**Kick-off: six-axis arc welding robot arm with its stand**

Fabrication shops that TIG-weld small and medium parts can't find enough welders. They want an arm that arrives on its own stand, ready for their torch. We plan 2,000 a year.

**Performance**
- Payload is 6 kg at the tool flange. A further 10 kg of process equipment rides on the arm itself.
- Reach is 1,402 mm, from the base axis to the wrist centre.
- Axis speeds, from base to flange, are 210, 210, 210, 420, 420 and 620°/s.
- The base turns ±170°. The wrist rolls ±180°, bends ±140° from straight, and turns the flange ±360°.
- The three wrist axes carry load moments of 11.8, 9.8 and 5.9 N·m, in that order.

**Fits**
- The tool flange follows ISO 9409-1-40-4-M6.
- The arm's base takes four M16 bolts on a 300 mm square, because some customers use their own frames.
- Our stand puts that mounting face 400 to 500 mm above the floor.
- The torch is a 200 A water-cooled TIG machine torch with a 21 mm barrel. It has three 9 mm hoses and a 35 mm² conductor.
- Our existing cabinet supplies 200 V and is rated for 2,600 W of motors in total.

**Limits**
- Arm, stand and torch together weigh at most 260 kg.
- The last 350 mm of the arm behind the wrist centre must pass a 150 mm wide fixture opening.
- Forearm and wrist are protected to IP54.
- Welding current and high-frequency ignition must stay out of the arm's bearings and electronics.
- If control fails at full speed, the three main axes must be caught mechanically at the ends of travel.
- Cables and short-lived wear parts are changed on site, with the arm left on its mount.

**Cost**
Factory cost is at most €9,000 for arm and stand, without cabinet, welder and torch.

Processes and suppliers are open.

**Design reasoning**

**Reach, and what it costs the shoulder**

I put the shoulder 160 mm ahead of the base axis. The lower arm is 580 mm long, the elbow rises 125 mm, and the forearm runs 650 mm to the wrist centre. Stretched out, that gives 160 + 580 + √(125² + 650²) = 1,402 mm. With the shoulder on the base axis, the links would have to be 160 mm longer, and all of that would be lever on J2.

J2 is the hard case. The flange load gives 59 N × 1.242 m = 73 N·m, plus up to 9.8 N·m for its overhang. The 10 kg sits on a pad on the elbow, 0.70 m out when stretched, so it adds 69 N·m. I estimate lower arm, elbow, forearm and wrist at 16, 24, 8 and 3 kg, at 0.29, 0.63, 1.0 and 1.24 m, which is 309 N·m. The sum is about 461 N·m.

A 1,000 W motor gives 4.8 N·m. Through a 121:1 cycloidal reducer, with 120 motor turns per turn of the arm and 80% efficiency, that makes 460 N·m. There is no margin at full stretch with both loads. This stays open: J2 needs lighter links or a larger motor, and the cabinet's 2,600 W argues against the motor.

The same sum settles the material of the links beyond J2. In iron the lower arm's casting would weigh 2.7 times as much, and J2 has no torque to spare for that. Lower arm, elbow, forearm and wrist are therefore A356 aluminium. The turntable doesn't load J2, but is A356 too, to keep the total mass down. The base stands still, so it is cast iron.

**Three large axes**

J1 has to pass the cables. A motor on its axis would block them, so I use a hollow cycloidal reducer. A 650 W motor stands 96 mm to one side and drives it through 28 and 100 teeth. The overall ratio is 31.54 × 100/28 = 112.6, which gives 275 N·m rated and 830 at peak. J3 takes the same motor with a 121:1 reducer and gives 295 N·m. Its flange load is 59 × 0.66 = 39 N·m. With 10 for the overhang, 64 for the links and 12 for the 10 kg on the pad, that makes 125, so it has room, and one motor type serves two axes.

The lower arm lies wholly on the right, with the motors on the left. A fork round the elbow would need a second bearing at each joint, and the reducers' main bearings already carry the tilting moment. The price is twist in the arm. It is a channel for the conduits, so I add a second 7 mm web that closes it into a box for about 310 mm. I estimate 75 kN·m/rad with that web and 25 without; this needs a test.

Eighteen M6 screws hold the arm to the J2 reducer on a 162 mm circle. At 11 kN each and a friction of 0.15 they carry 18 × 11,000 × 0.081 × 0.15 = 2,400 N·m, against a peak of 1,370. A bare 10 mm head would press the casting with about 250 MPa, which is beyond its yield. Captive 12 mm washers bring that to 139 MPa.

**A wrist that passes 150 mm**

J4 must also be hollow. A 200 W motor in the elbow box drives a strain wave reducer by belt, 20 to 32 teeth, and the wrist's wires go through the middle. J4 gives 21 N·m for the 11.8 asked.

J5 and J6 each have a 100 W motor lying across the forearm. Motors back at the elbow would relieve J3 by only 7.7 N × (0.475 + 0.383) m = 6.6 N·m, and would need long concentric shafts. That loses on cost. A J6 motor in the nose would drag its wires through 280° of bending.

The motors are the flat type, 78 mm long. Each starts 33 mm off the middle and ends 45 mm off it on the other side. The J6 belt has to pass the end of the J5 motor, and does so with 6.5 mm to spare. A 110 mm motor would end at 77 mm, outside the covers, which stand at 67.

J5 has an 80:1 flat reducer on the right of the wrist and a bearing on a trunnion on the left. J6 runs by belt, a stock mitre pair at the wrist centre, and a 50:1 reducer. They give 16 and 10 N·m for 9.8 and 5.9. Three identical shafts serve the wrist, which keeps cost down.

**Torch, hoses and stray current**

Three 9 mm hoses and the conductor need about a 28 mm sleeve, while the tube through J4 has a 20 mm bore. Taking them inside means larger hollow reducers at J4 and J6. The cost target rules that out, so the pack runs outside, over a bent 16 mm rod on the elbow. It slides in an acetal sleeve, and a loop behind the rod feeds out as the wrist turns.

The torch's line crosses the J6 axis close to the electrode's tip, so turning J6 swings the torch round the weld with little movement of the tip. A shock sensor sits in its holder. Between flange and holder go a 4 mm laminate disc, laminate bushes round the four screws, and a zirconia dowel.

**Wires that twist and bend**

Through J1 the wires lie loose over 740 mm and take 170°, or 230° a metre. Through J4 they take 180° on 330 mm, or 545° a metre. The thickest is good for about 750. Past J2 and J3 they run in two 19 mm conduits. The wrist's harness unplugs behind the elbow cover, so that the J4 belt can come off over it.

**Making 2,000 a year**

The six main castings are sand cast. In all but the wrist, undercut rooms such as the cable tunnel and the closed box in the lower arm need cores that can be broken out, which steel cores can't be. The forearm covers are domed over the pulleys, and one shape fits both sides. At 4,000 a year they earn a die-casting tool, with 2.5 mm walls and generous draft. The other covers are flat or folded sheet, laser-cut without tooling. Shafts and cartridges are turned from C45 and ground at their bearing seats.

The forearm's box stands in the way of counterbores for its eight barrel screws. A ball mill therefore cuts 16 mm pockets from the sides, and a long straight driver reaches the screws along the flats.

The stand is welded from plate and a 220 × 8 mm tube, which needs no pattern. Bending of the tube alone tilts the top by 1,370 N·m × 0.411 m / EI = 0.00009 rad at J2's peak torque, or 0.13 mm at full reach. The top is faced after welding, because welding pulls it out of flat.

**Catching a runaway**

Under the turntable a steel block with rubber cushions meets a 22 mm mild steel pin at ±171°. The drive's peak puts 830 / 0.178 × 0.049 = 228 N·m on the pin's root. The pin yields fully at 395 N·m if its steel has only the 225 MPa that S235 guarantees at this thickness, so the motor can't bend it. A crash does, and pin and cushions are then renewed. J2 and J3 have urethane pads.

**Assembly**

The J1 reducer goes under the turntable, and both go onto the base. The J2 drive and lower arm follow, then the elbow, built aside with its J3 drive and J4 reducer. Forearm, wrist, belts, torch and harness come next. The robot is lifted by three eyebolts onto a round and a diamond pin in the stand.

**Check against the brief**

- **Payload:** 6 kg alone is met by estimate, with J2 at about 392 of 460 N·m. With the extra 10 kg at full reach it is 461, which misses: the links must lose weight or J2's motor must grow, and long holds there are then to be tested. The hose hanger takes the pad's only two M8 holes, so other equipment needs an adapter, and the hanger's weight comes out of the 10 kg.
- **Reach:** met, 1,402 mm.
- **Speeds:** met by ratio. J2 needs 4,200 of 4,500 rpm, and J4, the tightest small motor, 5,712 of 6,000. Lifting 6 kg at full reach and full speed is to be tested: it takes 392 N·m × 3.67 rad/s / 0.8 = 1.8 kW from J2's 1,000 W motor, which it can give only briefly.
- **Ranges:** met by the bare arm. Missed with this torch, which would meet the forearm: the controller stops the bend at 115° one way, and limits the flange's turn near the other end. The torch holder must change, unless the ranges are meant for the bare arm, which I have yet to ask. The hose pack also bends too tightly with J4 and J6 both at their ends, so the controller bars that too; how near to their ends both may come has to be tried with the pack fitted.
- **Wrist moments:** met, with 21, 16 and 10 N·m.
- **Flange, base bolts and torch barrel:** met, with four M6 on a 40 mm circle round a 25 mm pilot, holes for four M16 on a 300 mm square, and a 21 mm clamp bore.
- **Mounting height:** met, 450 mm for 400 to 500.
- **Supply:** 200 V is met. Motor power is missed: the nameplates add up to 2,700 W. I have yet to ask whether the cabinet may run them with the amplifier limiting their total to 2,600 W; if not, J3 must take a smaller motor.
- **Mass:** met by estimate: 144 kg for the robot and 86 for stand, torch and hanger make 230 of 260 kg.
- **Width:** met by the bare arm, 134 mm over the covers. Missed with the torch fitted: the hose pack hangs beside the forearm and brings the width to about 165 mm. This is the price of keeping the hoses outside. The boom and the torch's boot must lead the pack over the forearm instead, within its 134 mm; how it then follows the wrist has to be tested.
- **IP54:** missed. The forearm covers have gaskets and the wrist has seals. The elbow box opens into the forearm through J4, so its two covers have gaskets as well. Its cable and conduit entries are still open, and the larger gasket breaks off where the conduits pass under the cover. Seals that hold round the leads and the moving conduits have to be worked out before the test.
- **Stray current:** missed. The bracket screws' washers have only 1 mm of air to the bracket, which high-frequency ignition may jump. The shock sensor's screened lead runs beside the welding conductor and on into the arm's signal cables. The hose rod's laminate pad is bridged by its own steel screws, so at a steel clip only the hose pack's own jackets and sleeve would insulate. The clip is therefore polyamide, with a steel stud moulded in. The bracket screws' insulation must be sized for the igniter's voltage, both round the washers and at the bushes' inner ends, where a slit leaves 1.5 mm of air between screw and bracket. The sensor's lead must run apart from the conductor and pass an isolator before it joins the arm's cables.
- **Mechanical stops:** J1 misses. I estimate 335 J for the stretched arm with 6 kg at full speed, which bends a minimum-strength pin by about 49°. The motor's rotor and the extra 10 kg add to that, yet the well, 88 mm wide and 38 mm deep, stops the pin at about 38°. Pin or well must grow before the test, and a thicker pin's greater force on its iron socket and on the stop block has to be worked out. J2 and J3 miss: their pads cushion a slow overrun only, and limits and brakes must do the rest. Both need stops that take the arm's full-speed energy; that energy has to be worked out, and J2's load summed again with the weight they add, because it has no margin at full stretch.
- **Service:** met for the belts and the wrist harness. Missed for the main harness, whose lowest clip is screwed in from under the base, so the arm must come off its mount. The conduits bend on about 30 mm radius at J2 and J3 and are wear parts, which makes this miss matter. The clip and the earth screw beside it must move within reach of the connector plate's opening; whether the J1 loop can be laid from there has to be tried.
- **Cost:** not costed, so the €9,000 isn't shown to hold. Motors, reducers, castings and labour must be priced before casting patterns are ordered. The outside hose pack, the belts, the stock mitre gears and the shared motors, shafts and covers serve it.

The model that follows has none of the changes that I still call for here. I hold back its release for the J1, J2 and J3 stops and the stray-current insulation; the rest must be in before casting patterns are ordered.

design.py (build123d, millimetres) builds the pieces and their assembly, and ends with product, the parts list, where each made piece names the folder of its shop programs. Part 1 of 5:

FILE: design.py
"""Six-axis arc welding robot, 6 kg payload and 1,402 mm reach, on its pedestal, with a TIG torch."""
import functools
import math
from collections import defaultdict

from build123d import *


# ---------------------------------------------------------------- sizes
# Each link has its own frame: x forward, y to the robot's left, z up, with the lower arm upright and the forearm level.
SHOULDER = (160, 430)  # J2, ahead of J1 and above the mounting face
LOWER_ARM, ELBOW_RISE, FOREARM, WRIST = 580, 125, 650, 100
POSE = {"J1": 97, "J2": -24, "J3": 23}
DRAFT, LEAD, PLAY = 1.2, 0.5, 0.03  # cast draft, lead-in chamfer, clearance that comes off a pilot
WIDE_PLAY, PRESS = 0.08, 0.016  # clearance of the largest pilots; interference of a pressed ring or pin
SLIP, SLOT_PLAY = 0.03, 0.5  # a hole that slips over a dowel is this much wider; beside a pilot it is a radial slot, this much longer each way
SHEET, PLATE, MOUNT = 2, 3, 4  # thick: covers, plates, and the mounts of the small motors
PITCH = {3: 0.5, 4: 0.7, 5: 0.8, 6: 1, 8: 1.25, 10: 1.5, 12: 1.75, 16: 2}
CLEAR = {3: 3.4, 4: 4.5, 5: 5.5, 6: 6.6, 8: 9, 10: 11, 12: 13.5, 16: 18}
HEAD = {3: (5.5, 2.5), 4: (7, 3), 5: (8.5, 4), 6: (10, 5), 8: (13, 6), 10: (16, 8), 16: (24, 14)}  # ISO 4762: head, key
DRILL_POINT, JIG_POINT = 140, 118
# DIN 6885 keys of these shafts: width, length, depth in the shaft and in the hub. The 8 mm shafts take the next size up, as servo motors do.
KEYS = {8: (3, 8, 1.8, 1.4), 14: (5, 14, 3, 2.3), 19: (6, 25, 3.5, 2.8)}
END_WASHERS, END_GAP = {8: (3, 11, 1.5), 14: (5, 18, 2)}, 0.5  # thread, diameter, thickness; a shaft ends short of its hub, so that the end screw clamps
X, Y, Z = Vector(1, 0, 0), Vector(0, 1, 0), Vector(0, 0, 1)
PLANES = {"x": Plane.YZ, "y": Plane.XZ, "z": Plane.XY}


def circle(d, angles, centre=(0, 0)):
    """Points on a bolt circle."""
    return [(centre[0] + d / 2 * math.cos(math.radians(a)), centre[1] + d / 2 * math.sin(math.radians(a))) for a in angles]


def spoke(axis, angle):
    """The direction at that angle across an axis."""
    return PLANES[axis].from_local_coords(circle(2, [angle])[0])


def spaced(count, first=0):
    return [first + k * 360 / count for k in range(count)]


def grid(us, vs):
    return [(u, v) for u in us for v in vs]


def oblong(u0, u1, v0, v1, r=0):
    return [(u0, v0, r), (u1, v0, r), (u1, v1, r), (u0, v1, r)]


# Pedestal
PEDESTAL_H, PEDESTAL_PLATE = 450, 20
PEDESTAL_TUBE, PEDESTAL_WALL, PEDESTAL_TOP = 220, 8, 356
PEDESTAL_FACED, PEDESTAL_LAND = 1, 270  # the top is faced after welding, all but its middle
PEDESTAL_POST = PEDESTAL_H - 2 * PEDESTAL_PLATE + PEDESTAL_FACED
PEDESTAL_FOOT, ANCHORS = 480, grid((-200, 200), (-200, 200))
GUSSET_T, GUSSET_TOP, GUSSET_FOOT = 12, 40, 70

# Base
DRUM_R, DRUM_H, DRUM_WALL = 157, 140, 9
BASE_BOLTS, FOOT_H, FOOT_SEAT = grid((-150, 150), (-150, 150)), 25, 23
FOOT = [(125, 58), (176, 126, 6), (176, 158, 6), (158, 176, 6), (126, 176, 6), (58, 125)]
BOX_END, BOX_HALF, BOX_H = -295, 111, 124
BOX_MOUTH = oblong(-90, 90, 14, 111, 8)
BATTERY_BOX, BATTERY_TOP = oblong(-286, -214, -97, 97, 10), 156
BATTERY_MOUTH, LID_SCREWS = oblong(-277, -223, -78, 78, 8), grid((-275, -225), (-87, 87))
PANEL_T, PANEL_SCREWS = 5, grid((-100, 100), (14, 62, 110))
EARTH_STUD, BASE_EARTH = (40, 90), (-112, -20, 34)  # earth screws of the plate and of the casting
EARTH_LUG, EARTH_WASHER = 1, 0.8  # thick
SOCKETS, SOCKET_SCREWS = [(-67, 63), (-15, 63)], grid((-16, 16), (-41.5, 41.5))  # heavy-duty housings, size 10B
DECK_LOW, DECK_TOP, DECK_HOLE = 42, 62, 76
DRAINS = circle(230, spaced(8, 22.5))  # they also take the fixture's screws
BASE_DOWELS, BIG_DOWEL, BIG_DOWEL_IN = [(-122, -122), (122, 122)], (12, 28), 12  # a round and a diamond pin locate the base on its pedestal
DIAMOND_HEAD, DIAMOND_SHANK, DIAMOND_LAND = (11.988, 10), (6, 9), 2.5  # DIN 6321 C, 12 g6: it forgives 0.1 either way in the pitch
WELL_PLUG = (spoke("z", -16) * 155.4 + Z * 81, spoke("z", -16))  # shows whether grease has leaked into the well

# J1 stop: a dowelled steel block under the turntable meets a mild steel pin in the base with a cushioned flank
# In an overrun the pin bends in its well. At 620 N m it takes the 335 J of the stretched arm at full speed in about 31 degrees, with under 20 kN on the block.
# At its minimum strength, 395 N m, it needs 49 degrees, but the well stops it at about 38: pin or well must grow.
STOP_R, STOP_HALF, STOP_AT = 178, 14, 171
STOP_PIN, STOP_PIN_Z, STOP_PIN_SCREW = 22, (50, 144), 66
STOP_WELL, STOP_WELL_Z, STOP_BOSS = oblong(-STOP_R - 17, 17 - STOP_R, -44, 44, 10), 86, -STOP_R - 26
STOP_TIP, STOP_FOOT, STOP_SEAT, STOP_Z, STOP_EAR = 127, 146, 156.5, 162, 188
STOP_SCREWS, CUSHION = grid([STOP_R], (-27, 27)), (24, 16, 6)

# Servo motors: 130 mm frame for J1 to J3, 60 mm frame for J4 to J6
BIG_FLANGE, BIG_PILOT, BIG_PCD, BIG_SHAFT, BIG_SHAFT_L, BIG_FLANGE_T = 130, 110, 145, 19, 40, 12
BIG_LENGTH, BIG_KEY_AT = {650: 128, 1000: 146}, -25.5
SMALL_FLANGE, SMALL_PILOT, SMALL_PCD, SMALL_FLANGE_T = 60, 50, 70, 6
SMALL_LENGTH, SMALL_SHAFTS = {100: 78, 200: 110}, {100: (8, 25), 200: (14, 30)}  # with brake and encoder; the 100 W motor is the flat type
SMALL_SHOULDER, SMALL_KEY_AT = 4, -19  # from the flange

# J1 drive
J1_CARRIER, J1_CARRIER_BOLTS = 150, circle(122, spaced(9))
J1_CASE, J1_PILOT, J1_CASE_BOLTS, J1_FLANGE = 222, 182, circle(202, spaced(8, 22.5)), (84, 108)
MODULE, GEAR_TEETH, PINION_TEETH, BACKLASH = 1.5, 100, 28, 0.1
GEAR_Z, GEAR_W, GEAR_BORE, GEAR_SCREWS = 136, 14, 60, circle(73, spaced(6))
PINION_Z, PINION_W, PINION_L, PINION_HUB = 135, 16, 36, 34
J1_MOTOR, J1_MOTOR_Z = (-MODULE * (GEAR_TEETH + PINION_TEETH) / 2, 0), 181
J1_MOTOR_PAD = oblong(J1_MOTOR[0] - BIG_FLANGE / 2, -26, -BIG_FLANGE / 2, BIG_FLANGE / 2, 6)
PINION_POCKET, PINION_FLOOR, PINION_BOSS, PINION_BOSS_Z = 52, 121, 72, 112
TUBE_D, TUBE_BORE, TUBE_Z, TUBE_RING = 45, 38, (54, 172), 74  # the cable tube is screwed to the carrier and stands still
TUBE_FLANGE, TUBE_SCREWS, TUBE_SEAT = 68, circle(57, spaced(4, 45)), 4.5
TUBE_SEAL, TUBE_SEAL_Z = (TUBE_D, 58, 7), 158
# Grease goes in above the reducer, and leaves below it through the carrier and the deck; both plugs are M10 x 1.
J1_INLET, J1_OUTLET_WAY, J1_OUTLET_Z, J1_OUTLET_RING = (32, 68), spoke("z", 100), 53, 12
J1_SUMP, J1_OUTLET = J1_OUTLET_WAY * 67 + Z * DECK_TOP, J1_OUTLET_WAY * (DRUM_R - 1) + Z * J1_OUTLET_Z

# Turntable
TABLE_R, TABLE_LOW, TABLE_UNDER, TABLE_SPLIT, TABLE_TOP = 159.5, DRUM_H + 1.5, 162, 164, 178
SIDE_BOX = [(-74, 166, 6), (66, 166, 12), (153, 216, 12), (153, 250, 12), (70, 298, 20), (-71, 298, 12)]
SIDE_Y, SIDE_SCREWS = -172, [(-60, 179), (60, 179), (139, 226), (64, 285), (-59, 285)]
SIDE_PORT, SIDE_CLAMP, SIDE_CLAMP_TILT = (104, 252), (94, 235), 30
HOOD_X, HOOD_Y, HOOD_Z = (-187, 14), (-100, 88), (186, 313)
HOOD_BEVEL = 24  # the lower arm passes over this edge on the way to its rear stop
HOOD_SIDE_SCREWS, HOOD_TOP_SCREWS = [(-174, 202), (-136, 202)], [(2, -62), (2, -2)]
FIN_SCREW = (-12, 16, 323)  # blanks a hole for accessories
J2_LUG = [(96, 236), (150, 226, 6), (199, 226, 3), (183, 265, 3), (96, 265)]
J2_REST, J2_REST_Z = oblong(-24, 13, -120, -76, 4), 299  # flat seat of the rear J2 pad
EYES = [(46, -97, 294), (4, 104, TABLE_TOP - 1), (SHOULDER[0], -14, SHOULDER[1] + 89)]  # seats of three M12 eyebolts, which are fitted only for lifting

# J2 and J3: places along y, and the cycloidal reducers between them
RING_ANGLES = [180, 191.25, 202.5, 213.75, 225, 247.5, 270, 292.5, 315, 337.5, 0, 11.25, 22.5, 33.75]
WEB_ANGLES = [67.5, 90, 112.5, 135]  # these screws close each ring through the arm's web
J2 = dict(case=178, pilot=146, carrier=124, ring=circle(162, RING_ANGLES + WEB_ANGLES), dowel=circle(162, [157.5]), head=-96, arm=-84, back=-64, mouth=-62, seat=-30, floor=-8, motor=20, bolt=10, clamp=5, watts=1000,
          outlet=(spoke("y", -30) * 93.8 - Y * 23, spoke("y", -30)), duct=8)
J3 = dict(case=159, pilot=133, carrier=112, ring=circle(148, [-a for a in RING_ANGLES[:-2] + WEB_ANGLES]), dowel=circle(148, [-157.5]), head=-71, arm=-60, back=-42, mouth=-58, seat=-22, floor=-8.5, motor=9, bolt=8, clamp=3, watts=650,
          outlet=(spoke("y", -120) * 88.2 - Y * 16.5, spoke("y", -120)), duct=7)
CYCLOIDS = {"J2": J2, "J3": J3}
RING_DOWEL = (6, 20)  # half in the reducer's case, half in the arm
# The screws are tightened to 38 kN (M10), 24 kN (M8) and 11 kN (M6). Steel clamp rings and captive washers keep the castings under 140 MPa,
# and friction alone then holds 1.7 times the drives' peaks or more.
CARRIER_BOLTS, CARRIER_SEAL, SEAL = circle(90, spaced(12, 15)), 60, (35, 50, 7)
CLAMP_RING, RING_SCREW = (70, 109), (6, 25, 12, 1.6)  # bore and rim; thread, length, and the washer's diameter and thickness
CARRIER_DOWEL, CARRIER_DOWEL_AT = (8, 16), circle(74, [120])  # half in the carrier, half in the housing
J3_SWEEP = 175  # milled under the elbow's box and round its mouth: 5 clear of the lower arm's cast rim, 2 of its milled face

# Lower arm, about J2
ARM_OUTLINE = [(-72, -72, 70), (72, -72, 70), (72, 38, 60), (20, 140, 200), (13, 420, 250), (68, 545, 70), (68, 648, 66), (-68, 648, 66), (-68, 566, 60), (-103, 468, 250), (-106, 118, 150), (-72, 12, 60)]
ARM_INNER, ARM_NECK, ARM_RIM, ARM_WALL, ARM_FLANGE = -90, -72, -176, 12, 91
ARM_SCREWS = [(0, 154), (0, 342), (0, 431), (-87, 130), (-87, 342), (-87, 452)]
ARM_COVER = [(-97, 119, 4), (-84, 119, 4), (-9, 143, 4), (9, 143, 4), (9, 438, 4), (-97, 464, 4)]
ARM_CLAMPS, ARM_CLAMP_SPAN, BOX_CLAMP_SPAN = [(-43, 170), (-43, 397)], 41, 57
ARM_PADS = [((42, -90, 485), X), ((20, -90, 180), X), ((-82, -88, 520), -X), ((-107, -100, 168), -X)]
PAD_D, PAD_H, PAD_FLOOR, PAD_CORE = 30, 22, 5, 22  # each pad meets its lug 1 to 3 degrees past the end of the range
ARM_PORTS = [(8, -114, -30), (-7, -99, 558)]  # grease inlets, M10 x 1; each outlet lies on the motor's side of its reducer
ARM_SPARE = (-27, -97, 491)  # tapped for an accessory's clip
ARM_BOX, ARM_BOX_WALL = [(-126.5, 128), (-126.5, 432)], 7  # a second web under the conduit closes the section against twist
INDEX_WAY, INDEX_SCREWS = spoke("y", -27), [(0, -5.5), (0, 5.5)]
INDEX_AT, INDEX = INDEX_WAY * 77 + Vector(0, -66, LOWER_ARM), oblong(-5, 5, -10, 10, 1)
CONDUIT, CONDUIT_BORE, CONDUITS = 19, 14, {"power": 12, "signal": 33}  # two corrugated conduits side by side, and how far each lies behind the covers

# Elbow, about J3
ELBOW_BOX = [(-76, 193, 10), (151, 193, 14), (151, 57, 14), (67, 57, 10), (-76, 138, 10)]
ELBOW_NECK_Y, ELBOW_THROAT = -54, [(-30, 72, -4), (0, 89, 10), (28, 102, 27), (48, 111, 31), (62, 124, 34), (80, 146, 42)]  # sections of the neck's front: z, x, and its left side
ELBOW_Y, ELBOW_REAR, ELBOW_STEP, ELBOW_TOP = -150, -40, -40, 197
ELBOW_COVER = [(-58, 185, 6), (143, 185, 8), (143, 64, 8), (70, 64, 6), (-58, 135, 6)]
ELBOW_SCREWS = [(135, 176), (135, 73), (-49, 176), (-49, 141)]
ELBOW_WINDOW = [(-40, 181), (126, 181), (126, 167), (136, 167), (136, 82), (126, 82), (126, 70), (72, 70), (51, 82), (43, 67), (6, 87), (14, 103), (-40, 134)]  # of the gasket, which is open where the conduits pass
ELBOW_CLAMP, ELBOW_CLAMP_TILT = (37, 101), 28
J3_REAR_STOP = -101  # here the rear pad lies flat on its lug
REAR_COVER, REAR_MOUTH = oblong(-31, 1, 114, 193, 4), oblong(-29, -4, 134, 170, 8)
REAR_SCREWS, REAR_GROMMETS = [(-16, 121), (-16, 186)], [(-16, 143), (-16, 160)]
REAR_WINDOW = oblong(-25, -7, 133, 170, 4)
GUARD_X, GUARD_T, GUARD_SCREWS = -92, 5, [(-24, -14), (-3, -14)]
GUARD_TIE = (-12, 68)  # a cable tie through two holes holds the J3 leads
HANGER_X, RISER_BOLTS, RISER_SEAT = 102, grid([106], (-24, 24)), 18
RISER_W, RISER_H, HANGER_LEAN = 80, 46, 10  # the riser's top slopes, so that all above it leans back
HANGER_ROD, HANGER_BOLTS = (-23, 0), grid([-23], (-22, 22))  # on that slope, from its middle
BLOCK_H, HANGER_PAD, HANGER_PLATE, ROD_D = 18, 4, 4, 16
ROD_H, ROD_R, BOOM_L, BOOM_DROP, BOOM_TURN = 290, 50, 155, 35, -15  # the rod is bent over into a boom
HOSE_CLIP_H, HOSE_CLIP_OFF, HOSE_CLIP_TILT = 210, 32, 20  # the rear clip grips the hose pack beside the rod
GUIDE_D, GUIDE_BORE, GUIDE_L, GUIDE_SLOPE, GUIDE_HANGS = 34, 28, 90, 32, 72  # the hose pack slides in a sleeve under the boom's end
TERMINAL_BOX, TERMINAL_SCREWS, TERMINAL_SOCKET = oblong(ELBOW_REAR, 20, -14, 28, 4), [(-30, 17), (10, 17)], (-14, 3)

# J4 drive, along x from J3
J4_SEAM, J4_SEAT, J4_OUTPUT, J4_HUB = 169, 195, 238, 250
J4_NOSE, J4_CASE, J4_PILOT, J4_HUB_D, J4_HUB_BORE = 115, 110, 90, 124, 60
J4_CASE_SCREWS, J4_HUB_SCREWS = circle(102, spaced(12, 15)), circle(75, spaced(12))
J4_BEARING, J4_BEARING_X, J4_MOTOR_X, J4_BELT_X = (45, 58, 7), 150, 99, 125.5
J4_BEARING_FLOAT = 1  # the reducer holds the shaft lengthwise, so the outer ring floats clear of its seat's floor
J4_INPUT_X, J4_INPUT, J4_INPUT_SCREWS = 168, (29, 38), circle(33.5, spaced(6))  # the end of the reducer's hollow input shaft
BRACKET_Y, BRACKET_SCREWS, BRACKET_SEAT = -98, [(121, 93), (121, 114)], 18

# HTD 5M belts, 9 wide
BELT_PITCH, BELT_W, PULLEY_TEETH, J4_TEETH, PITCH_LINE = 5, 9, 20, 32, 0.57
GROOVE_DEPTH, GROOVE_R, GROOVE_FLARE, GROOVE_TIP = 2.16, 1.56, 7, 0.48  # the 5M groove of JB/T 7512.2
PULLEY_FACE, PULLEY_RIM, PULLEY_FLANGE, BELT_PLAY = 10.5, 1.5, 35, 0.5  # the two pulleys of a belt have their flanges on opposite sides
J4_CENTRES, J5_CENTRES, J6_CENTRES = 61.8, 175, 267.5
J4_MOTOR = circle(2 * J4_CENTRES, [160], (0, ELBOW_RISE))[0]

# Forearm, along x from J3, about the J4 axis
BARREL_R, BARREL_BORE, BARREL_SCREWS, BARREL_SEAT = 68, 125, circle(114, spaced(8, 22.5)), 258  # two screws beside each flat of the forearm, where a straight driver reaches them
BARREL_SCREW = (5, 16, 10, 1)  # thread, length, and the captive washer's diameter and thickness
BARREL_POCKET, BARREL_POCKET_R = 16, 2.5  # the box stands in a counterbore's way, so a ball mill cuts each seat from the side
BEAD_R, BEAD_X = 70, 180  # the barrel's mouth is beaded out flush with the elbow
BARREL_DOWEL = circle(90, [45])  # clocks the forearm on its hub
CHEEK, FORK, BOSS_R, SCOOP_R, SCOOP_TILT = 49, 32, 45, 43, 32
COVER_SCREWS = grid((304, 413, 566), (-38, 38)) + [(688, 0)]
COVER_X, COVER_Y, COVER_FLANGE, COVER_H, COVER_WALL, GASKET = 297, 49.8, 3, 17.2, 2.5, 1
GASKET_WINDOW = [(COVER_X + 15, -32, 7), (FOREARM + 31, -31, 30), (FOREARM + 31, 31, 30), (COVER_X + 15, 32, 7)]
LUG_Y, LUG, PLATE_SCREWS = 33, 12, grid((-41, 41), (-25, 25))  # each motor's plate lies on four lugs
WINDOW, WINDOW_Y = oblong(314, 529, -33, 33, 6), 32
PORT_X, PORT_D = 548, 12
BARREL_VENT = (X * 198 + spoke("x", 138) * BARREL_R, spoke("x", 138))
ELBOW_BLANKS = [(Vector(77, ELBOW_NECK_Y, 49), -Y), (Vector(160, 0, ELBOW_RISE) + spoke("x", -35) * 70, spoke("x", -35))]  # screws that blank the holes for accessories

# Wrist, about the wrist centre
WRIST_HALF, NOSE_R, NOSE_END = 31, 41, 85
J5_CASE, J5_LENGTH, J5_SPLINE, J5_SCREWS = 80, 18.5, 60, circle(74, [a for a in spaced(12) if a != 270])  # flat strain wave unit, size 17; the nose's bore takes one screw's place
J5_FLOOR, WAVE_D = J5_LENGTH - FORK, 42.8
J6_PILOT, J6_SCREWS, J6_OUTPUT, J6_FACE = 62, circle(72, spaced(12, 15)), 44, 85
J5_SEAT, J6_SEAT, J6_RIM = 23.5, 89.5, 94  # from the wrist centre: the seats of the reducers' screws, and the face of the J6 case
# Three like shafts, each in two bearings 698. An end screw clamps keyed hub, spacer and inner ring against the shaft's shoulder.
SMALL_SHAFT, SHAFT_ENDS, SHAFT_SHOULDERS, SHAFT_KEYS = 8, (10, 58), (28, 38), (15.5, 52)
SMALL_BEARING, SPACER, END_FLOAT = (SMALL_SHAFT, 19, 6), (8.1, 11, 2), 0.05
SHAFT_SEAT, HOUSING_SEAT = 8.006, 19.006  # k5 in the turning inner rings, H6 round the standing outer rings
HUBS_AT = (SHAFT_SHOULDERS[0] - SMALL_BEARING[2] - SPACER[2], SHAFT_SHOULDERS[1] + SMALL_BEARING[2] + SPACER[2])
JOURNAL, CHEEK_BORE, CHEEK_SEAT, NOSE_BORE, NOSE_SEAT = 25, 28, 40, 23, 43
SHAFT_SEAL, SHAFT_SEAL_Z, J5_SEAL, TRUNNION_SEAL = (10, 16, 4), 32, (J5_SPLINE, J5_CASE, 4), (JOURNAL, 37, 5)
TRUNNION_TIP = WRIST_HALF - TRUNNION_SEAL[2] - 7  # it reaches through the seal and the bearing 6805
CARTRIDGE_TIP, CARTRIDGE_FLANGE, CARTRIDGE_NECK = SHAFT_SHOULDERS[0] - SMALL_BEARING[2], 4, 12
CHEEK_STEPS = [(JOURNAL - 0.01, WRIST_HALF), (CHEEK_BORE - PLAY, CHEEK_SEAT)]  # each diameter, and where it ends
CARTRIDGES = {"Cartridge": dict(tip=CARTRIDGE_TIP, steps=CHEEK_STEPS, rim=59, screw=3, screws=circle(52, spaced(12, 15))),
              "Trunnion": dict(tip=TRUNNION_TIP, steps=CHEEK_STEPS, rim=52, screw=4, screws=circle(44, spaced(6, 30))),
              "Nose cartridge": dict(tip=CARTRIDGE_TIP, steps=[(NOSE_BORE - PLAY, NOSE_SEAT)], rim=52, screw=4, screws=circle(44, (0, -60, -120, 180)))}
# Each gear room has an M6 grease inlet and a vent opposite.
WRIST_PORTS = [(centre + way * (side * r), way * side) for centre, way, r in ((Y * -8, spoke("y", -15), BOSS_R), (Z * -54, X, NOSE_R - 0.7)) for side in (1, -1)]
BELT_AT = 51.5
# Each pulley's bore; from the end of its hub to the belt and to the shaft's end; and whether its flange lies beyond the belt.
PULLEYS = {"Pulley": (SMALL_SHAFT, BELT_AT - HUBS_AT[1], SHAFT_ENDS[1] - HUBS_AT[1], True),
           "Motor pulley": (SMALL_SHAFTS[100][0], BELT_AT - LUG_Y - SMALL_SHOULDER, SMALL_SHAFTS[100][1] - SMALL_SHOULDER, False),
           "J4 pulley": (SMALL_SHAFTS[200][0], J4_BELT_X - J4_MOTOR_X - SMALL_SHOULDER, SMALL_SHAFTS[200][1] - SMALL_SHOULDER, False)}
FLANGE_D, FLANGE_SCREWS, FLANGE_PIN, DRIVE_PIN = 50, circle(16, spaced(4)), circle(32, [90]), (4, 10)
TOOL_PILOT, TOOL_SCREWS, TOOL_DOWEL = 25, circle(40, spaced(4, 45)), (20, 0)  # ISO 9409-1-40-4-M6: 50 h8 stands 6 proud, and 25 H7 is clear for 6.5
TOOL_RECESS, PIN_IN = 10.5, 6

# Zeroing. With J1, J2 or J3 at zero a 6 mm pin passes through reamed holes of both links
ZERO_PIN, J1_ZERO, J2_ZERO, J3_ZERO = 6, circle(296, [60])[0], (-50, 91), (-55, -80)
# With J4, J5 or J6 at zero a gauge with two 3 mm pins enters a reamed hole on each side of the joint.
GAUGE_PIN, GAUGE_SPAN, J4_ZERO, J5_ZERO, J6_ZERO = 3, 22, 158, 18, -74.5

# Torch and its holder, about the wrist centre
INSULATOR_T, BRACKET_T, BRACKET_D = 4, 20, 58
BUSH_AT, BUSH_T, BUSH_HOLE, BUSH_SEAT, BUSH_WASHER = 9, 2, 9, 14, 1.6  # bushes that keep the bracket's screws off its metal
HOLDER_X, HOLDER_Z, HOLDER_W = (58, 70), (-185, -124), 30
HOLDER_SCREWS, HOLDER_SEAT, SENSOR_SCREWS, SENSOR_SEAT = grid([64], (-8, 8)), 14, [(0, -150), (0, -170)], 63
SENSOR_X, SENSOR_TOP, SENSOR_END, SENSOR_SHANK = 125, -138, -212, (12, 22)
TORCH_ARM_T, TORCH_ARM_W, SHANK_SCREW = 20, 26, SENSOR_END - 12
TORCH_TIP, TORCH_TILT, TORCH_D = -476, 40, 21
NOZZLE_L, TORCH_L, NECK_END = 86, 252, 266  # along the torch, from its electrode
BOOT_D, BOOT_R, BOOT_BEND, BOOT_TURN, BOOT_L = 32, 30, 70, -120, 96  # the rubber boot curves out to the robot's right
FITTING_IN, FITTING_OUT, FITTING_TURN = 26, 32, -70  # legs of the angle fitting
CLAMP_AT, CLAMP_T, CLAMP_OFF, CLAMP_FOOT = 178, 18, 33, -21
SADDLE_SCREWS, CLAMP_SCREWS = grid((-CLAMP_OFF - 4.5, -CLAMP_OFF + 4.5), [0]), grid((-9, 9), [CLAMP_T / 2])

# Clips that hold the harness on both sides of J1 and J4, and below the J2 motor
TRUNK, WRIST_BUNDLE, GROMMET = 14, 7, (5, 10)
BASE_CLIP, SIDE_CLIP, COLUMN_CLIP = (-115, 14, 34), (-46, -124, 232), (80, -20, 258)
ELBOW_CLIP, FOREARM_CLIP = (14, 5, ELBOW_RISE - 10.5), (322, 5, 10.5)

# Battery board, under the lid
BOARD, BOARD_AT, BOARD_HOLES, STANDOFF = (44, 70, 1.6), (-250, 36), grid((-17, 17), (-30, 30)), 8
BATTERY_AT, BATTERY_SCREWS = (-250, -42), [(-269, -42), (-231, -42)]


# ---------------------------------------------------------------- sketches and features
WAYS = {"x": X, "y": Y, "z": Z}
CUTS = []  # the machined features of the piece in hand


def piece(make):
    """Builds a piece once, and keeps its machined features with it."""
    @functools.cache
    def made(*sizes):
        CUTS.clear()
        part = make(*sizes)
        part.cuts = list(CUTS)
        return part
    return made


def on(axis, level, points):
    """Sketch points on the plane across that axis: (y, z), (x, z) or (x, y)."""
    return [PLANES[axis].from_local_coords(tuple(p[:2])) + WAYS[axis] * level for p in points]


def outline(points):
    """A sketch from corners (u, v) or (u, v, radius)."""
    corners, edges = [], []
    for before, here, after in zip(points[-1:] + points, points, points[1:] + points[:1]):
        p, r = Vector(*here[:2]), here[2] if len(here) > 2 else 0
        a, b = (Vector(*before[:2]) - p).normalized(), (Vector(*after[:2]) - p).normalized()
        half = math.radians(a.get_angle(b)) / 2
        run = r / math.tan(half)
        corners.append([p + a * run, p + (a + b).normalized() * (r / math.sin(half) - r), p + b * run] if r else [p])
    for corner, following in zip(corners, corners[1:] + corners[:1]):
        if len(corner) == 3:
            edges.append(Edge.make_three_point_arc(*corner))
        if (following[0] - corner[-1]).length > 1e-6:
            edges.append(Edge.make_line(corner[-1], following[0]))
    return Face(Wire(edges))


def inset(points, by, least=3):
    """The same corners, moved inward."""
    turn = math.copysign(1, sum(p[0] * q[1] - q[0] * p[1] for p, q in zip(points, points[1:] + points[:1])))
    moved = []
    for before, here, after in zip(points[-1:] + points, points, points[1:] + points[:1]):
        p = Vector(*here[:2])
        a, b = (p - Vector(*before[:2])).normalized(), (Vector(*after[:2]) - p).normalized()
        p += Z.cross(a + b) * (turn * by / (1 + a.dot(b)))
        moved.append((p.X, p.Y, max((here[2] if len(here) > 2 else 0) - by * math.copysign(1, turn * a.cross(b).Z), least)))
    return moved


def disc(d, centre=(0, 0)):
    return Face(Wire.make_circle(d / 2, Plane((*centre, 0))))


def slot(a, b, width):
    along = (Vector(*b) - Vector(*a)).normalized() * (width / 2)
    across = Z.cross(along)
    corners = [Vector(*a) - along - across, Vector(*b) + along - across, Vector(*b) + along + across, Vector(*a) - along + across]
    return outline([(c.X, c.Y, width / 2) for c in corners])


def extruded(axis, sketch, start, end, draft=0, edge=0):
    """A sketch extruded along an axis, with draft, and a radius on its far edge."""
    face = (PLANES[axis] * (sketch if isinstance(sketch, Face) else outline(sketch))).translate(WAYS[axis] * start)
    way = WAYS[axis] * (end - start)
    solid = Solid.extrude_taper(face if face.normal_at().dot(way) > 0 else -face, way, draft) if draft else Solid.extrude(face, way)
    return solid.fillet(edge, solid.faces().sort_by(Axis((0, 0, 0), way))[-1].edges()) if edge else solid


def revolved(axis, profile, centre=(0, 0)):
    """A half section (radius, place along the axis), revolved."""
    origin, radial = on(axis, 0, [centre])[0], {"x": Y, "y": Z, "z": X}[axis]
    return Solid.revolve(Plane(origin, radial, radial.cross(WAYS[axis])) * outline(profile), 360, Axis(origin, WAYS[axis]))


def ring(axis, d, start, end, bore=0, centre=(0, 0)):
    return revolved(axis, [(bore / 2, start), (d / 2, start), (d / 2, end), (bore / 2, end)], centre)


def cut(*solids):
    add(list(solids), mode=Mode.SUBTRACT)


def blend(part, radius):
    """Fillets where the last feature meets the rest."""
    fillet(part.edges(Select.NEW), radius)


def facing(at, way, x_dir=None):
    x_dir = x_dir or (Y if abs(way.X) > 0.01 else X)
    return Location(Plane(origin=Vector(at), x_dir=x_dir - way * x_dir.dot(way), z_dir=way))


def sink(kind, points, way, profile, **sizes):
    """Round cuts into a face that looks along way."""
    CUTS.append(dict(kind=kind, at=[tuple(p) for p in points], way=tuple(way), **sizes))
    tool = revolved("z", profile)
    cut(*[facing(p, way) * tool for p in points])


def point_of(d, jig=False):
    return d / 2 / math.tan(math.radians((JIG_POINT if jig else DRILL_POINT) / 2))


def drill(points, way, d, depth, jig=False):
    """jig: made on the drill press, whose long drills reach where a spindle nose can't."""
    sink("drill", points, way, [(0, 0), (d / 2, 0), (d / 2, -depth), (0, -depth - point_of(d, jig))], d=d, depth=depth, jig=jig)


def ream(points, way, d, depth, jig=False):
    pilot, deep = round(d) - (0.2 if d < 14 else 0.25), depth + (0 if jig else 1)
    pilot_hole = [(pilot / 2, -z) for z in sorted({depth, deep})]
    sink("ream", points, way, [(0, 0), (d / 2 + LEAD, 0), (d / 2, -LEAD), (d / 2, -depth), *pilot_hole, (0, -deep - point_of(pilot, jig))], d=d, depth=depth, pilot=pilot, jig=jig)


def dowel_slot(point, way, centre, d, depth):
    """Takes a dowel that only clocks the piece on its pilot at centre."""
    along = (point - Vector(centre)).normalized()
    CUTS.append(dict(kind="slot", at=[tuple(point + along * s) for s in (-SLOT_PLAY, SLOT_PLAY)], way=tuple(way), d=d + SLIP, depth=depth))
    cut(facing(point, way, along) * extruded("z", slot((-SLOT_PLAY, 0), (SLOT_PLAY, 0), d + SLIP), 0, -depth))


def gauge_hole(point, way):
    ream([point], way, GAUGE_PIN, 5, jig=True)


def tap(points, way, d, depth, pitch=None, jig=False):
    pitch = pitch or PITCH[d]
    core, deep = d - pitch, depth + 2.5 * pitch
    sink("tap", points, way, [(0, 0), (d / 2, 0), (d / 2, -depth), (core / 2, -depth), (core / 2, -deep), (0, -deep - point_of(core, jig))], d=d, depth=depth, pitch=pitch, deep=deep, jig=jig)


def spotface(points, way, d, rise):
    """A counterbore or spot face; the points lie on its floor."""
    sink("spotface", points, way, [(0, rise), (d / 2, rise), (d / 2, 0), (0, 0)], d=d, rise=rise)


def bore(at, way, d, depth, lead=LEAD):
    """A seat with a flat floor and a lead-in."""
    mouth = [(d / 2 + lead, 0), (d / 2, -lead)] if lead else [(d / 2, 0)]
    sink("bore", [Vector(at)], way, [(0, 0), *mouth, (d / 2, -depth), (0, -depth)], d=d, depth=depth, lead=lead)


def holes(points, way, d, depth, threaded=False):
    """Plain or threaded holes of a bought unit."""
    sink("tap" if threaded else "drill", points, way, [(0, 0), (d / 2, 0), (d / 2, -depth), (0, -depth)], d=d, depth=depth, pitch=PITCH.get(d))


def blank(sketch, *openings):
    """The flat of a sheet piece."""
    return (sketch if isinstance(sketch, Face) else outline(sketch)).cut(*openings).face()


def screw_holes(d, points):
    return [disc(CLEAR[d], p) for p in points]


K_FACTOR = 0.38


def allowance(t, angle=90):
    """Flat length of a bend whose inner radius is the thickness."""
    return math.radians(angle) * t * (1 + K_FACTOR)


def folded(flat, t, bends):
    """A flat folded up along each (from, to, angle), outer bends first; the flange lies to the left of that line."""
    solid = Solid.extrude(flat, Z * t)
    for start, end, angle in bends:
        along, half = Vector(*end) - Vector(*start), allowance(t, angle) / 2
        line = Plane((*start, 0), along, Z).location
        flange, rest = solid.cut(line * extruded("z", oblong(-0.01, along.length + 0.01, -half, half), -1, t + 1)).solids().sort_by_distance((line * Pos(along.length / 2, half)).position)
        flange = line * Pos(0, -half, 2 * t) * Rot(angle, 0, 0) * Pos(0, -half, -2 * t) * line.inverse() * flange
        corner = line * Solid.revolve(Pos(0, -half) * (Plane.XZ * outline(oblong(0, along.length, 0, t))), angle, Axis((0, -half, 2 * t), X))
        solid = rest.fuse(corner, flange).solid()
    return solid


def gear_outline(teeth):
    """Involute teeth at 20 degrees, one of them on +x."""
    r = MODULE * teeth / 2
    base, root, tip = r * math.cos(math.radians(20)), r - 1.25 * MODULE, r + MODULE
    involute = lambda q: math.tan(math.acos(min(base / q, 1))) - math.acos(min(base / q, 1))
    half = lambda q: math.degrees((math.pi * MODULE / 2 - BACKLASH) / (2 * r) + involute(r) - involute(q))
    spot = lambda q, a: Vector(*circle(2 * q, [a])[0])
    low, edges = max(base, root), []
    for a in spaced(teeth):
        for side in (-1, 1):
            edges.append(Edge.make_three_point_arc(*[spot(q, a + side * half(q)) for q in (low, r, tip)]))
            if low > root:
                edges.append(Edge.make_line(spot(root, a + side * half(low)), spot(low, a + side * half(low))))
        edges.append(Edge.make_line(spot(tip, a - half(tip)), spot(tip, a + half(tip))))
        edges.append(Edge.make_line(spot(root, a + half(low)), spot(root, a + 360 / teeth - half(low))))
    return Face(Wire(edges))


def pulley_r(teeth):
    return round(teeth * BELT_PITCH / math.tau - PITCH_LINE, 2)


def groove_edges(teeth):
    """One belt groove on +x, from rim to rim: tip radius, flank, root, flank, tip radius."""
    r, along, across = pulley_r(teeth), spoke("z", GROOVE_FLARE), spoke("z", GROOVE_FLARE + 90)
    foot = X * (r - GROOVE_DEPTH + GROOVE_R) + across * GROOVE_R
    off = foot.dot(across) + GROOVE_TIP
    centre = across * off + along * math.sqrt((r - GROOVE_TIP) ** 2 - off ** 2)
    knee, rim = centre - across * GROOVE_TIP, centre.normalized() * r
    side = [Edge.make_tangent_arc(knee, along, rim), Edge.make_line(foot, knee)]
    return [*side, Edge.make_three_point_arc(foot, X * (r - GROOVE_DEPTH), (foot.X, -foot.Y)), *[edge.mirror(Plane.XZ) for edge in side[::-1]]]


def belt_grooves(teeth, start, end):
    edges = groove_edges(teeth)
    a, b = edges[0] @ 1, edges[-1] @ 1
    groove = extruded("z", Face(Wire(edges + Wire.make_polygon([b, b * 1.05, a * 1.05, a], close=False).edges())), start, end)
    return [groove.rotate(Axis.Z, turn) for turn in spaced(teeth)]


def key_seat(shaft, middle):
    """The room of a round-ended key on +x of a shaft."""
    width, length, depth, _ = KEYS[shaft]
    return extruded("x", slot(*[(0, middle + side * (length - width) / 2) for side in (-1, 1)], width), shaft / 2 - depth, shaft / 2 - depth + width)


def keyway(shaft, start, end):
    width, _, _, depth = KEYS[shaft]
    return extruded("z", oblong(0, shaft / 2 + depth, -width / 2, width / 2), start, end)


def clamp_screws(centre, span, tilt=0):
    return circle(span, [-tilt, 180 - tilt], centre)


# ---------------------------------------------------------------- castings
# Each has its outer body, its cored room, and the finished piece.
@functools.cache
def base_body():
    with BuildPart() as part:
        add(extruded("z", disc(2 * DRUM_R), 0, DRUM_H, DRAFT))
        add(extruded("z", oblong(BOX_END - 8, -60, -BOX_HALF, BOX_HALF, 9), 0, BOX_H, DRAFT, 6))
        blend(part, 6)
        add(extruded("z", BATTERY_BOX, BOX_H - 2, BATTERY_TOP, DRAFT))
        foot = extruded("z", FOOT, 0, FOOT_H, 2, 2)
        add([foot.rotate(Axis.Z, turn) for turn in (0, 270)])
        fillet([e for e in part.edges(Select.NEW) if e.center().Z > 1], 6)  # the front feet blend into the drum
        add([foot.rotate(Axis.Z, turn) for turn in (90, 180)])
        rib = extruded("z", slot((117, 58), (167, 125), 12), FOOT_H - 5, 75, 2) & extruded("x", [(40, 0), (135, 0), (135, 22), (70, 70), (40, 70)], 100, 190)
        for half in (rib.solid(), rib.solid().mirror(Plane((0, 0, 0), z_dir=(1, -1, 0)))):  # gussets of the two front feet
            add([half, half.mirror(Plane.XZ)])
        add(extruded("z", oblong(140, DRUM_R + 3, -36, 36, 4), 0, 34, 2, 2))  # cast pad between the front feet
        cut(extruded("z", STOP_WELL, BOX_H + 2, STOP_WELL_Z, 2, 3))  # the J1 stop pin bends in this
        cut(extruded("x", oblong(-150, 150, -10, 200), BOX_END - 20, BOX_END))
    return part.part


@functools.cache
def base_room():
    """Reducer well, cable cellar under the ribbed deck, connector box and battery box"""
    inner = DRUM_R - DRUM_WALL
    with BuildPart() as part:
        add(revolved("z", [(0, -20), (inner - 6, -20), (inner - 6, 8, 3), (inner - 1, 16, 3), (inner - 1, 48, 6), (90, 48, 5), (80, DECK_LOW), (DECK_HOLE / 2 + 8, DECK_LOW), (DECK_HOLE / 2, DECK_LOW + 8),
                           (DECK_HOLE / 2, DECK_TOP + 4), (86, DECK_TOP + 4), (92, 60, 4), (inner - 1, 60, 6), (inner - 3, DRUM_H + 20), (0, DRUM_H + 20)]))
        cut(*[extruded("z", slot(*circle(196, [a]), *circle(320, [a]), 12), 52, 8, 2, 3) for a in spaced(4, 45)])
        add(extruded("z", oblong(BOX_END + 14, -100, -BOX_HALF + 11, BOX_HALF - 11, 8), 9, BOX_H - 9, 0, 5) - ring("z", 2 * DRUM_R, 0, BOX_H))
        cut(*[extruded("z", oblong(STOP_BOSS, -120, -half, half, 12), BOX_H, floor, 0, 5) - ring("z", 2 * DRUM_R - 4, 0, BOX_H)  # wall of the stop pin's well, and its socket
              for half, floor in ((53, STOP_WELL_Z - 11), (26, STOP_PIN_Z[0] - 7))])
        add(extruded("x", BOX_MOUTH, BOX_END - 20, BOX_END + 30))
        add(extruded("x", oblong(-32, 32, 12, 42, 8), -175, -130))
        add(extruded("z", BATTERY_MOUTH, BOX_H - 20, BATTERY_TOP + 20))
        cut(extruded("z", disc(16, BASE_CLIP[:2]), 52, BASE_CLIP[2], 3), extruded("z", disc(16, BASE_EARTH[:2]), 52, BASE_EARTH[2] - 2, 3))  # bosses of the harness clip and the earth screw
        cut(facing(Z * J1_OUTLET_Z, J1_OUTLET_WAY, Z) * ring("z", 20, 70, DRUM_R), extruded("z", disc(16, J1_ZERO), DRUM_H + 20, DRUM_H - 20, 0, 4))  # rib of the grease outlet, boss of the zeroing hole
    return part.part


@piece
def make_base():
    with BuildPart() as part:
        add(base_body())
        cut(base_room())
        spotface(on("z", FOOT_SEAT, BASE_BOLTS), Z, 32, 3)
        drill(on("z", 0, BASE_BOLTS), -Z, CLEAR[16], FOOT_H + 1)
        bore((0, 0, DECK_TOP + 4), Z, J1_CARRIER, 4)
        drill(on("z", DECK_LOW, J1_CARRIER_BOLTS), -Z, CLEAR[10], DECK_TOP - DECK_LOW + 5)
        drill(on("z", 60, DRAINS), Z, 7, 13, jig=True)
        tap([BASE_CLIP], -Z, 4, 10)
        spotface([BASE_EARTH], -Z, 18, 3)  # masked from paint
        tap([BASE_EARTH], -Z, 5, 10)
        tap(on("z", BATTERY_TOP, LID_SCREWS), Z, 5, 12)
        tap(on("x", BOX_END, PANEL_SCREWS), -X, 5, 11)
        ream(on("z", 0, BASE_DOWELS), -Z, BIG_DOWEL[0] + SLIP, BIG_DOWEL[1] - BIG_DOWEL_IN + 0.5)
        ream([(*J1_ZERO, DRUM_H)], Z, ZERO_PIN, 10)
        spotface([(-STOP_R, 0, STOP_PIN_Z[0])], Z, STOP_PIN, STOP_WELL_Z - STOP_PIN_Z[0])  # socket of the stop pin
        tap([(STOP_BOSS, 0, STOP_PIN_SCREW)], -X, 6, 18, jig=True)
        spotface([J1_SUMP - Z * 1.6], Z, J1_OUTLET_RING, 1.6)
        drill([J1_SUMP], Z, 6, DECK_TOP - J1_OUTLET_Z)
        drill([J1_OUTLET], J1_OUTLET_WAY, 9, (J1_OUTLET - J1_SUMP).dot(J1_OUTLET_WAY), jig=True)
        for point, way in ((J1_OUTLET, J1_OUTLET_WAY), WELL_PLUG):
            tap([point], way, 10, 12, 1, jig=True)
    return part.part


def pinion_boss():
    """Wall and floor of the J1 gear chamber round the pinion"""
    return extruded("z", disc(PINION_BOSS, J1_MOTOR), TABLE_TOP - 2, PINION_BOSS_Z, 0, 6)


@functools.cache
def turntable_body():
    with BuildPart() as part:
        add(revolved("y", [(0, J2["mouth"]), (93, J2["mouth"]), (94, -30, 60), (87, J2["motor"] - 1), (87, J2["motor"]), (0, J2["motor"])], SHOULDER))
        add(extruded("y", [(42, 164, 9), (150, 164, 9), (150, 272, 50), (234, 384, 9), (160, 450, 9), (78, 452, 9), (42, 320, 200)], 18, -56, DRAFT, 7))  # column
        fillet([e for e in part.edges(Select.NEW) if e.center().Y < 17.9], 5)
        add(extruded("y", [(-26, 168, 7), (148, 168, 7), (148, 273, 50), (188, 327, 7), (90, 327, 8), (90, 432, 7), (62, 412, 60), (0, 398, 14), (-26, 330, 60)], 16, 55, DRAFT, 5))  # fin and front rib
        add(revolved("z", [(0, TABLE_LOW), (154, TABLE_LOW), (154.3, 148), (TABLE_R, 149), (TABLE_R, TABLE_SPLIT), (146, TABLE_TOP, 6), (0, TABLE_TOP)]))
        add(extruded("y", SIDE_BOX, SIDE_Y, -104, 0, 5))
        add(extruded("z", oblong(-28, 62, -112, 24, 10), 170, 296, DRAFT, 6))  # cable tunnel
        add(extruded("z", oblong(-24, 50, -78, 22, 8), 290, HOOD_Z[1] - SHEET, 2))
        add(extruded("z", oblong(HOOD_X[0] + 3, -20, HOOD_Y[0] + 3, HOOD_Y[1] - 3, 8), 157, 212, DRAFT))  # plinth of the motor hood
        add(extruded("y", oblong(HOOD_X[0] + 6, -126, 192, 210, 3), HOOD_Y[1] - SHEET, HOOD_Y[0] + SHEET))
        add(extruded("y", J2_LUG, -50, -108, DRAFT))
        add(extruded("z", J2_REST, 289, J2_REST_Z, DRAFT))
        add(extruded("z", [(125, -53, 3), (STOP_R + 17, -41, 8), (STOP_R + 17, 41, 8), (125, 53, 3)], STOP_Z - 3, STOP_EAR, 0, 2))  # ear of the J1 stop block
        add(Pos(SHOULDER[0], 0, SHOULDER[1]) * extruded("y", slot(J2_ZERO, [0.85 * v for v in J2_ZERO], 20), J2["mouth"] + 1, -38, 5, 3))  # boss of the zeroing hole
        add(ring("z", 234, J1_FLANGE[1], TABLE_SPLIT))
        add(pinion_boss())
    return part.part


@functools.cache
def turntable_room():
    """Gear chamber, skirt, motor well, cable way and the column's pocket"""
    with BuildPart() as part:
        add(extruded("y", inset(SIDE_BOX, 8, 6), SIDE_Y - 20, -112, 0, 4))
        cut(*[extruded("y", disc(19, p), SIDE_Y - 20, SIDE_Y + 24, 0, 4) for p in SIDE_SCREWS])
        add(extruded("y", oblong(-19, 34, TABLE_TOP + 2, 287, 8), -125, 10))
        add(revolved("z", [(0, 150), (TUBE_BORE / 2, 150), (TUBE_BORE / 2, TABLE_TOP + 6), (17, TABLE_TOP + 14), (17, 280, 8), (0, 280)]))
        add(Pos(SIDE_PORT[0], 0, SIDE_PORT[1]) * Rot(0, SIDE_CLAMP_TILT, 0) * extruded("z", oblong(-25, 25, SIDE_Y - 45, SIDE_Y + 50, 12), 0, 30))
        add(extruded("x", oblong(-86, -60, 186, 232, 9), -45, -10))  # window to the J1 motor
        cut(extruded("y", disc(16, SIDE_CLIP[::2]), -108, SIDE_CLIP[1], 3))  # boss of the harness clip
        add(extruded("y", [(54, 190, 9), (137, 190, 9), (137, 277, 60), (176, 330, 9), (54, 330, 9)], 70, -45, DRAFT, 5))
        cut(extruded("y", disc(18, COLUMN_CLIP[::2]), -50, COLUMN_CLIP[1], 3))  # boss of the J2 lead's clip
        add(extruded("y", [(-14, 298, 7), (44, 298, 7), (44, 340, 7), (78, 340, 7), (78, 403, 7), (8, 387, 7), (-14, 329, 20)], 70, 28, DRAFT, 4))
        add(extruded("z", oblong(HOOD_X[0] + 11, -29, HOOD_Y[0] + 12, HOOD_Y[1] - 11, 10), 240, TABLE_TOP - 1) - extruded("z", J1_MOTOR_PAD, 170, J1_MOTOR_Z))
        add(revolved("z", [(117, 90), (146, 90), (145, TABLE_SPLIT + 2, 6), (116, TABLE_SPLIT + 2, 6)]) - pinion_boss() - ring("z", 16, TABLE_LOW, 180, 0, J1_ZERO)
            - [ring("z", 24, 152, 180, 0, p) for p in circle(BIG_PCD, spaced(4, 45), J1_MOTOR)])
        add(revolved("z", [(0, 90), (J1_PILOT / 2 - 3, 90), (J1_PILOT / 2 - 4, TABLE_UNDER - 3, 5), (34, TABLE_UNDER - 3), (32, TUBE_SEAL_Z), (0, TUBE_SEAL_Z)]))
        add(extruded("z", disc(PINION_POCKET, J1_MOTOR), 200, PINION_FLOOR, 0, 3))
    return part.part

def joint_seats(joint, centre):
    """Seats of a cycloidal reducer, its lip seal and its motor, across a housing, and the grease outlet between reducer and seal."""
    at = lambda y: (centre[0], y, centre[1])
    bolts = [(centre[0] + u, centre[1] + v) for u, v in CARRIER_BOLTS]
    bore(at(joint["seat"] - 12), -Y, joint["carrier"], 12)
    bore(at(joint["motor"]), Y, BIG_PILOT, joint["motor"] - joint["floor"], 1)
    bore(at(joint["floor"]), Y, SEAL[1], SEAL[2])
    bore(at(joint["floor"] - SEAL[2]), Y, 42, joint["floor"] - SEAL[2] - joint["seat"] + 1, 0)
    drill(on("y", joint["floor"], bolts), Y, CLEAR[joint["bolt"]], joint["floor"] - joint["seat"] + 4)
    ream([(centre[0] + u, joint["seat"], centre[1] + v) for u, v in CARRIER_DOWEL_AT], -Y, CARRIER_DOWEL[0] + SLIP, CARRIER_DOWEL[1] / 2 + 0.5)
    tap(on("y", joint["motor"], circle(BIG_PCD, spaced(4, 45), centre)), Y, 8, 16)
    mouth, way = joint["outlet"]
    drill([mouth + at(0)], way, joint["duct"], mouth.dot(way) - 19, jig=True)
    tap([mouth + at(0)], way, 10, 11, 1, jig=True)


@piece
def make_turntable():
    with BuildPart() as part:
        add(turntable_body())
        cut(turntable_room())
        bore((0, 0, J1_FLANGE[1]), -Z, J1_PILOT, 17, 1)
        bore((0, 0, TUBE_SEAL_Z), -Z, *TUBE_SEAL[1:], 1)
        bore((0, 0, TUBE_SEAL_Z + TUBE_SEAL[2]), -Z, TUBE_D + 2, TUBE_Z[1] + 2 - TUBE_SEAL_Z - TUBE_SEAL[2], 0)
        tap(on("z", J1_FLANGE[1], J1_CASE_BOLTS), -Z, 10, 20)
        cut(extruded("z", oblong(STOP_R - STOP_HALF - 2, STOP_R + 20, -50, 50), STOP_FOOT, STOP_Z))
        tap(on("z", STOP_Z, STOP_SCREWS), -Z, 10, 17)
        ream([(STOP_R, 0, STOP_Z)], -Z, BIG_DOWEL[0] + SLIP, BIG_DOWEL[1] - BIG_DOWEL_IN + 0.5)
        ream([(*J1_ZERO, TABLE_LOW)], -Z, ZERO_PIN, TABLE_TOP - TABLE_LOW + 1)
        bore((*J1_MOTOR, J1_MOTOR_Z), Z, BIG_PILOT, 7, 1)
        tap(on("z", J1_MOTOR_Z, circle(BIG_PCD, spaced(4, 45), J1_MOTOR)), Z, 8, 15)
        tap(on("z", HOOD_Z[1] - SHEET, HOOD_TOP_SCREWS), Z, 5, 12, jig=True)
        tap([(*J1_INLET, TABLE_TOP)], Z, 10, 21, 1, jig=True)
        for eye in EYES:
            spotface([eye], Z, 31, 6)
        tap(EYES, Z, 12, 22, jig=True)
        bore((SHOULDER[0], J2["mouth"], SHOULDER[1]), -Y, J2["pilot"] + 4, J2["seat"] - 12 - J2["mouth"])
        joint_seats(J2, SHOULDER)
        ream([(SHOULDER[0] + J2_ZERO[0], J2["mouth"] + 1, SHOULDER[1] + J2_ZERO[1])], -Y, ZERO_PIN, 12)
        tap(on("y", SIDE_Y, SIDE_SCREWS), -Y, 5, 12)
        tap(on("y", HOOD_Y[0] + SHEET, HOOD_SIDE_SCREWS), -Y, 5, 12)
        tap(on("y", HOOD_Y[1] - SHEET, HOOD_SIDE_SCREWS), Y, 5, 12, jig=True)
        tap([SIDE_CLIP], -Y, 4, 10)
        tap([FIN_SCREW], -Y, 5, 16, jig=True)
        tap([COLUMN_CLIP], Y, 4, 10, jig=True)
        cut(turntable_window())
    return part.part


def turntable_window():
    """Way of the J2 motor's wires from the tunnel into the column"""
    return extruded("x", oblong(-34, -4, 228, 262, 10), 25, 65)


def wall_edges(part):
    """Where the walls that stand along y end."""
    edges = [e for f in part.faces() if abs(f.normal_at().Y) < 0.1 for e in f.edges()]
    return [e for e in edges if edges.count(e) == 1]


@functools.cache
def lower_arm_body():
    top = (0, LOWER_ARM)
    with BuildPart() as part:
        add(extruded("y", ARM_OUTLINE, -70, ARM_RIM, 1.5))
        cut(extruded("x", [(-200, 432), (-102, 556, 70), (-102, 760), (-200, 760)], -200, 200).rotate(Axis((-43, 0, 460), Y), 14))  # the walls fall to both joints
        cut(extruded("x", [(-200, 150), (-116, 36, 60), (-116, -200), (-200, -200)], -250, 250).rotate(Axis((-43, 0, 120), Y), -18))
        rim = part.faces().sort_by(Axis.Y)[0]
        fillet([e for e in rim.edges() if abs((e % 0.5).X) > 0.8], 40)
        fillet([e for e in wall_edges(part) if e.center().Y < -95], 4)
        cut(extruded("x", [(-60, -100), (ARM_INNER, -100), (ARM_INNER, 420, 80), (ARM_NECK, 480, 80), (ARM_NECK, 700), (-60, 700)], -200, 200))
        add(revolved("y", [(0, J2["arm"]), (ARM_FLANGE, J2["arm"]), (ARM_FLANGE, -104, 2), (0, -104)]))
        add(revolved("y", [(0, J3["arm"]), (82.5, J3["arm"]), (82, -79, 1), (0, -79)], top))
        for (x, y, z), way in ARM_PADS:
            add(extruded("x", oblong(y - 17, y + 19, z - 19, z + 19, 9), x - way.X * 20, x, 3, 2))
            cut(extruded("x", slot((y, z), (y + PAD_D, z), PAD_D + 2), x, x + way.X * 40))
        cut(*[extruded("y", disc(j["carrier"] - 4, (0, z)), j["arm"], j["arm"] - 16, 3, 3) for j, z in ((J2, 0), (J3, LOWER_ARM))])  # grease chambers
        cut(facing(INDEX_AT, INDEX_WAY) * extruded("z", oblong(-6, 10, -11, 11, 2), 0, 8))
    return part.part


@functools.cache
def lower_arm_room():
    with BuildPart() as part:
        add(extruded("y", inset(ARM_OUTLINE, ARM_WALL + 1), ARM_RIM - 20, -92, 1.5))
        cut(extruded("x", [(-80, -100), (-111, -100), (-111, 85, 100), (-101, 160, 100), (-101, 430, 200), (-96, 500, 200), (-96, 700), (-80, 700)], -200, 200))
        fillet([e for e in wall_edges(part) if e.center().Y > -115], 11)
        cut(extruded("x", slot(*ARM_BOX, ARM_BOX_WALL), -130, 60))
        blend(part, 3)
        for x, z in ARM_SCREWS:  # bosses of the cover screws
            cut(extruded("y", slot((x, z), (x + math.copysign(30, x + 43), z), 20), -90, ARM_RIM - 20, 1.5))
        for (x, y, z), centre in zip(ARM_PORTS, ((0, 4), (0, LOWER_ARM + 4))):
            cut(extruded("y", slot((x, z), centre, 30), -90, y, 10))
    return part.part
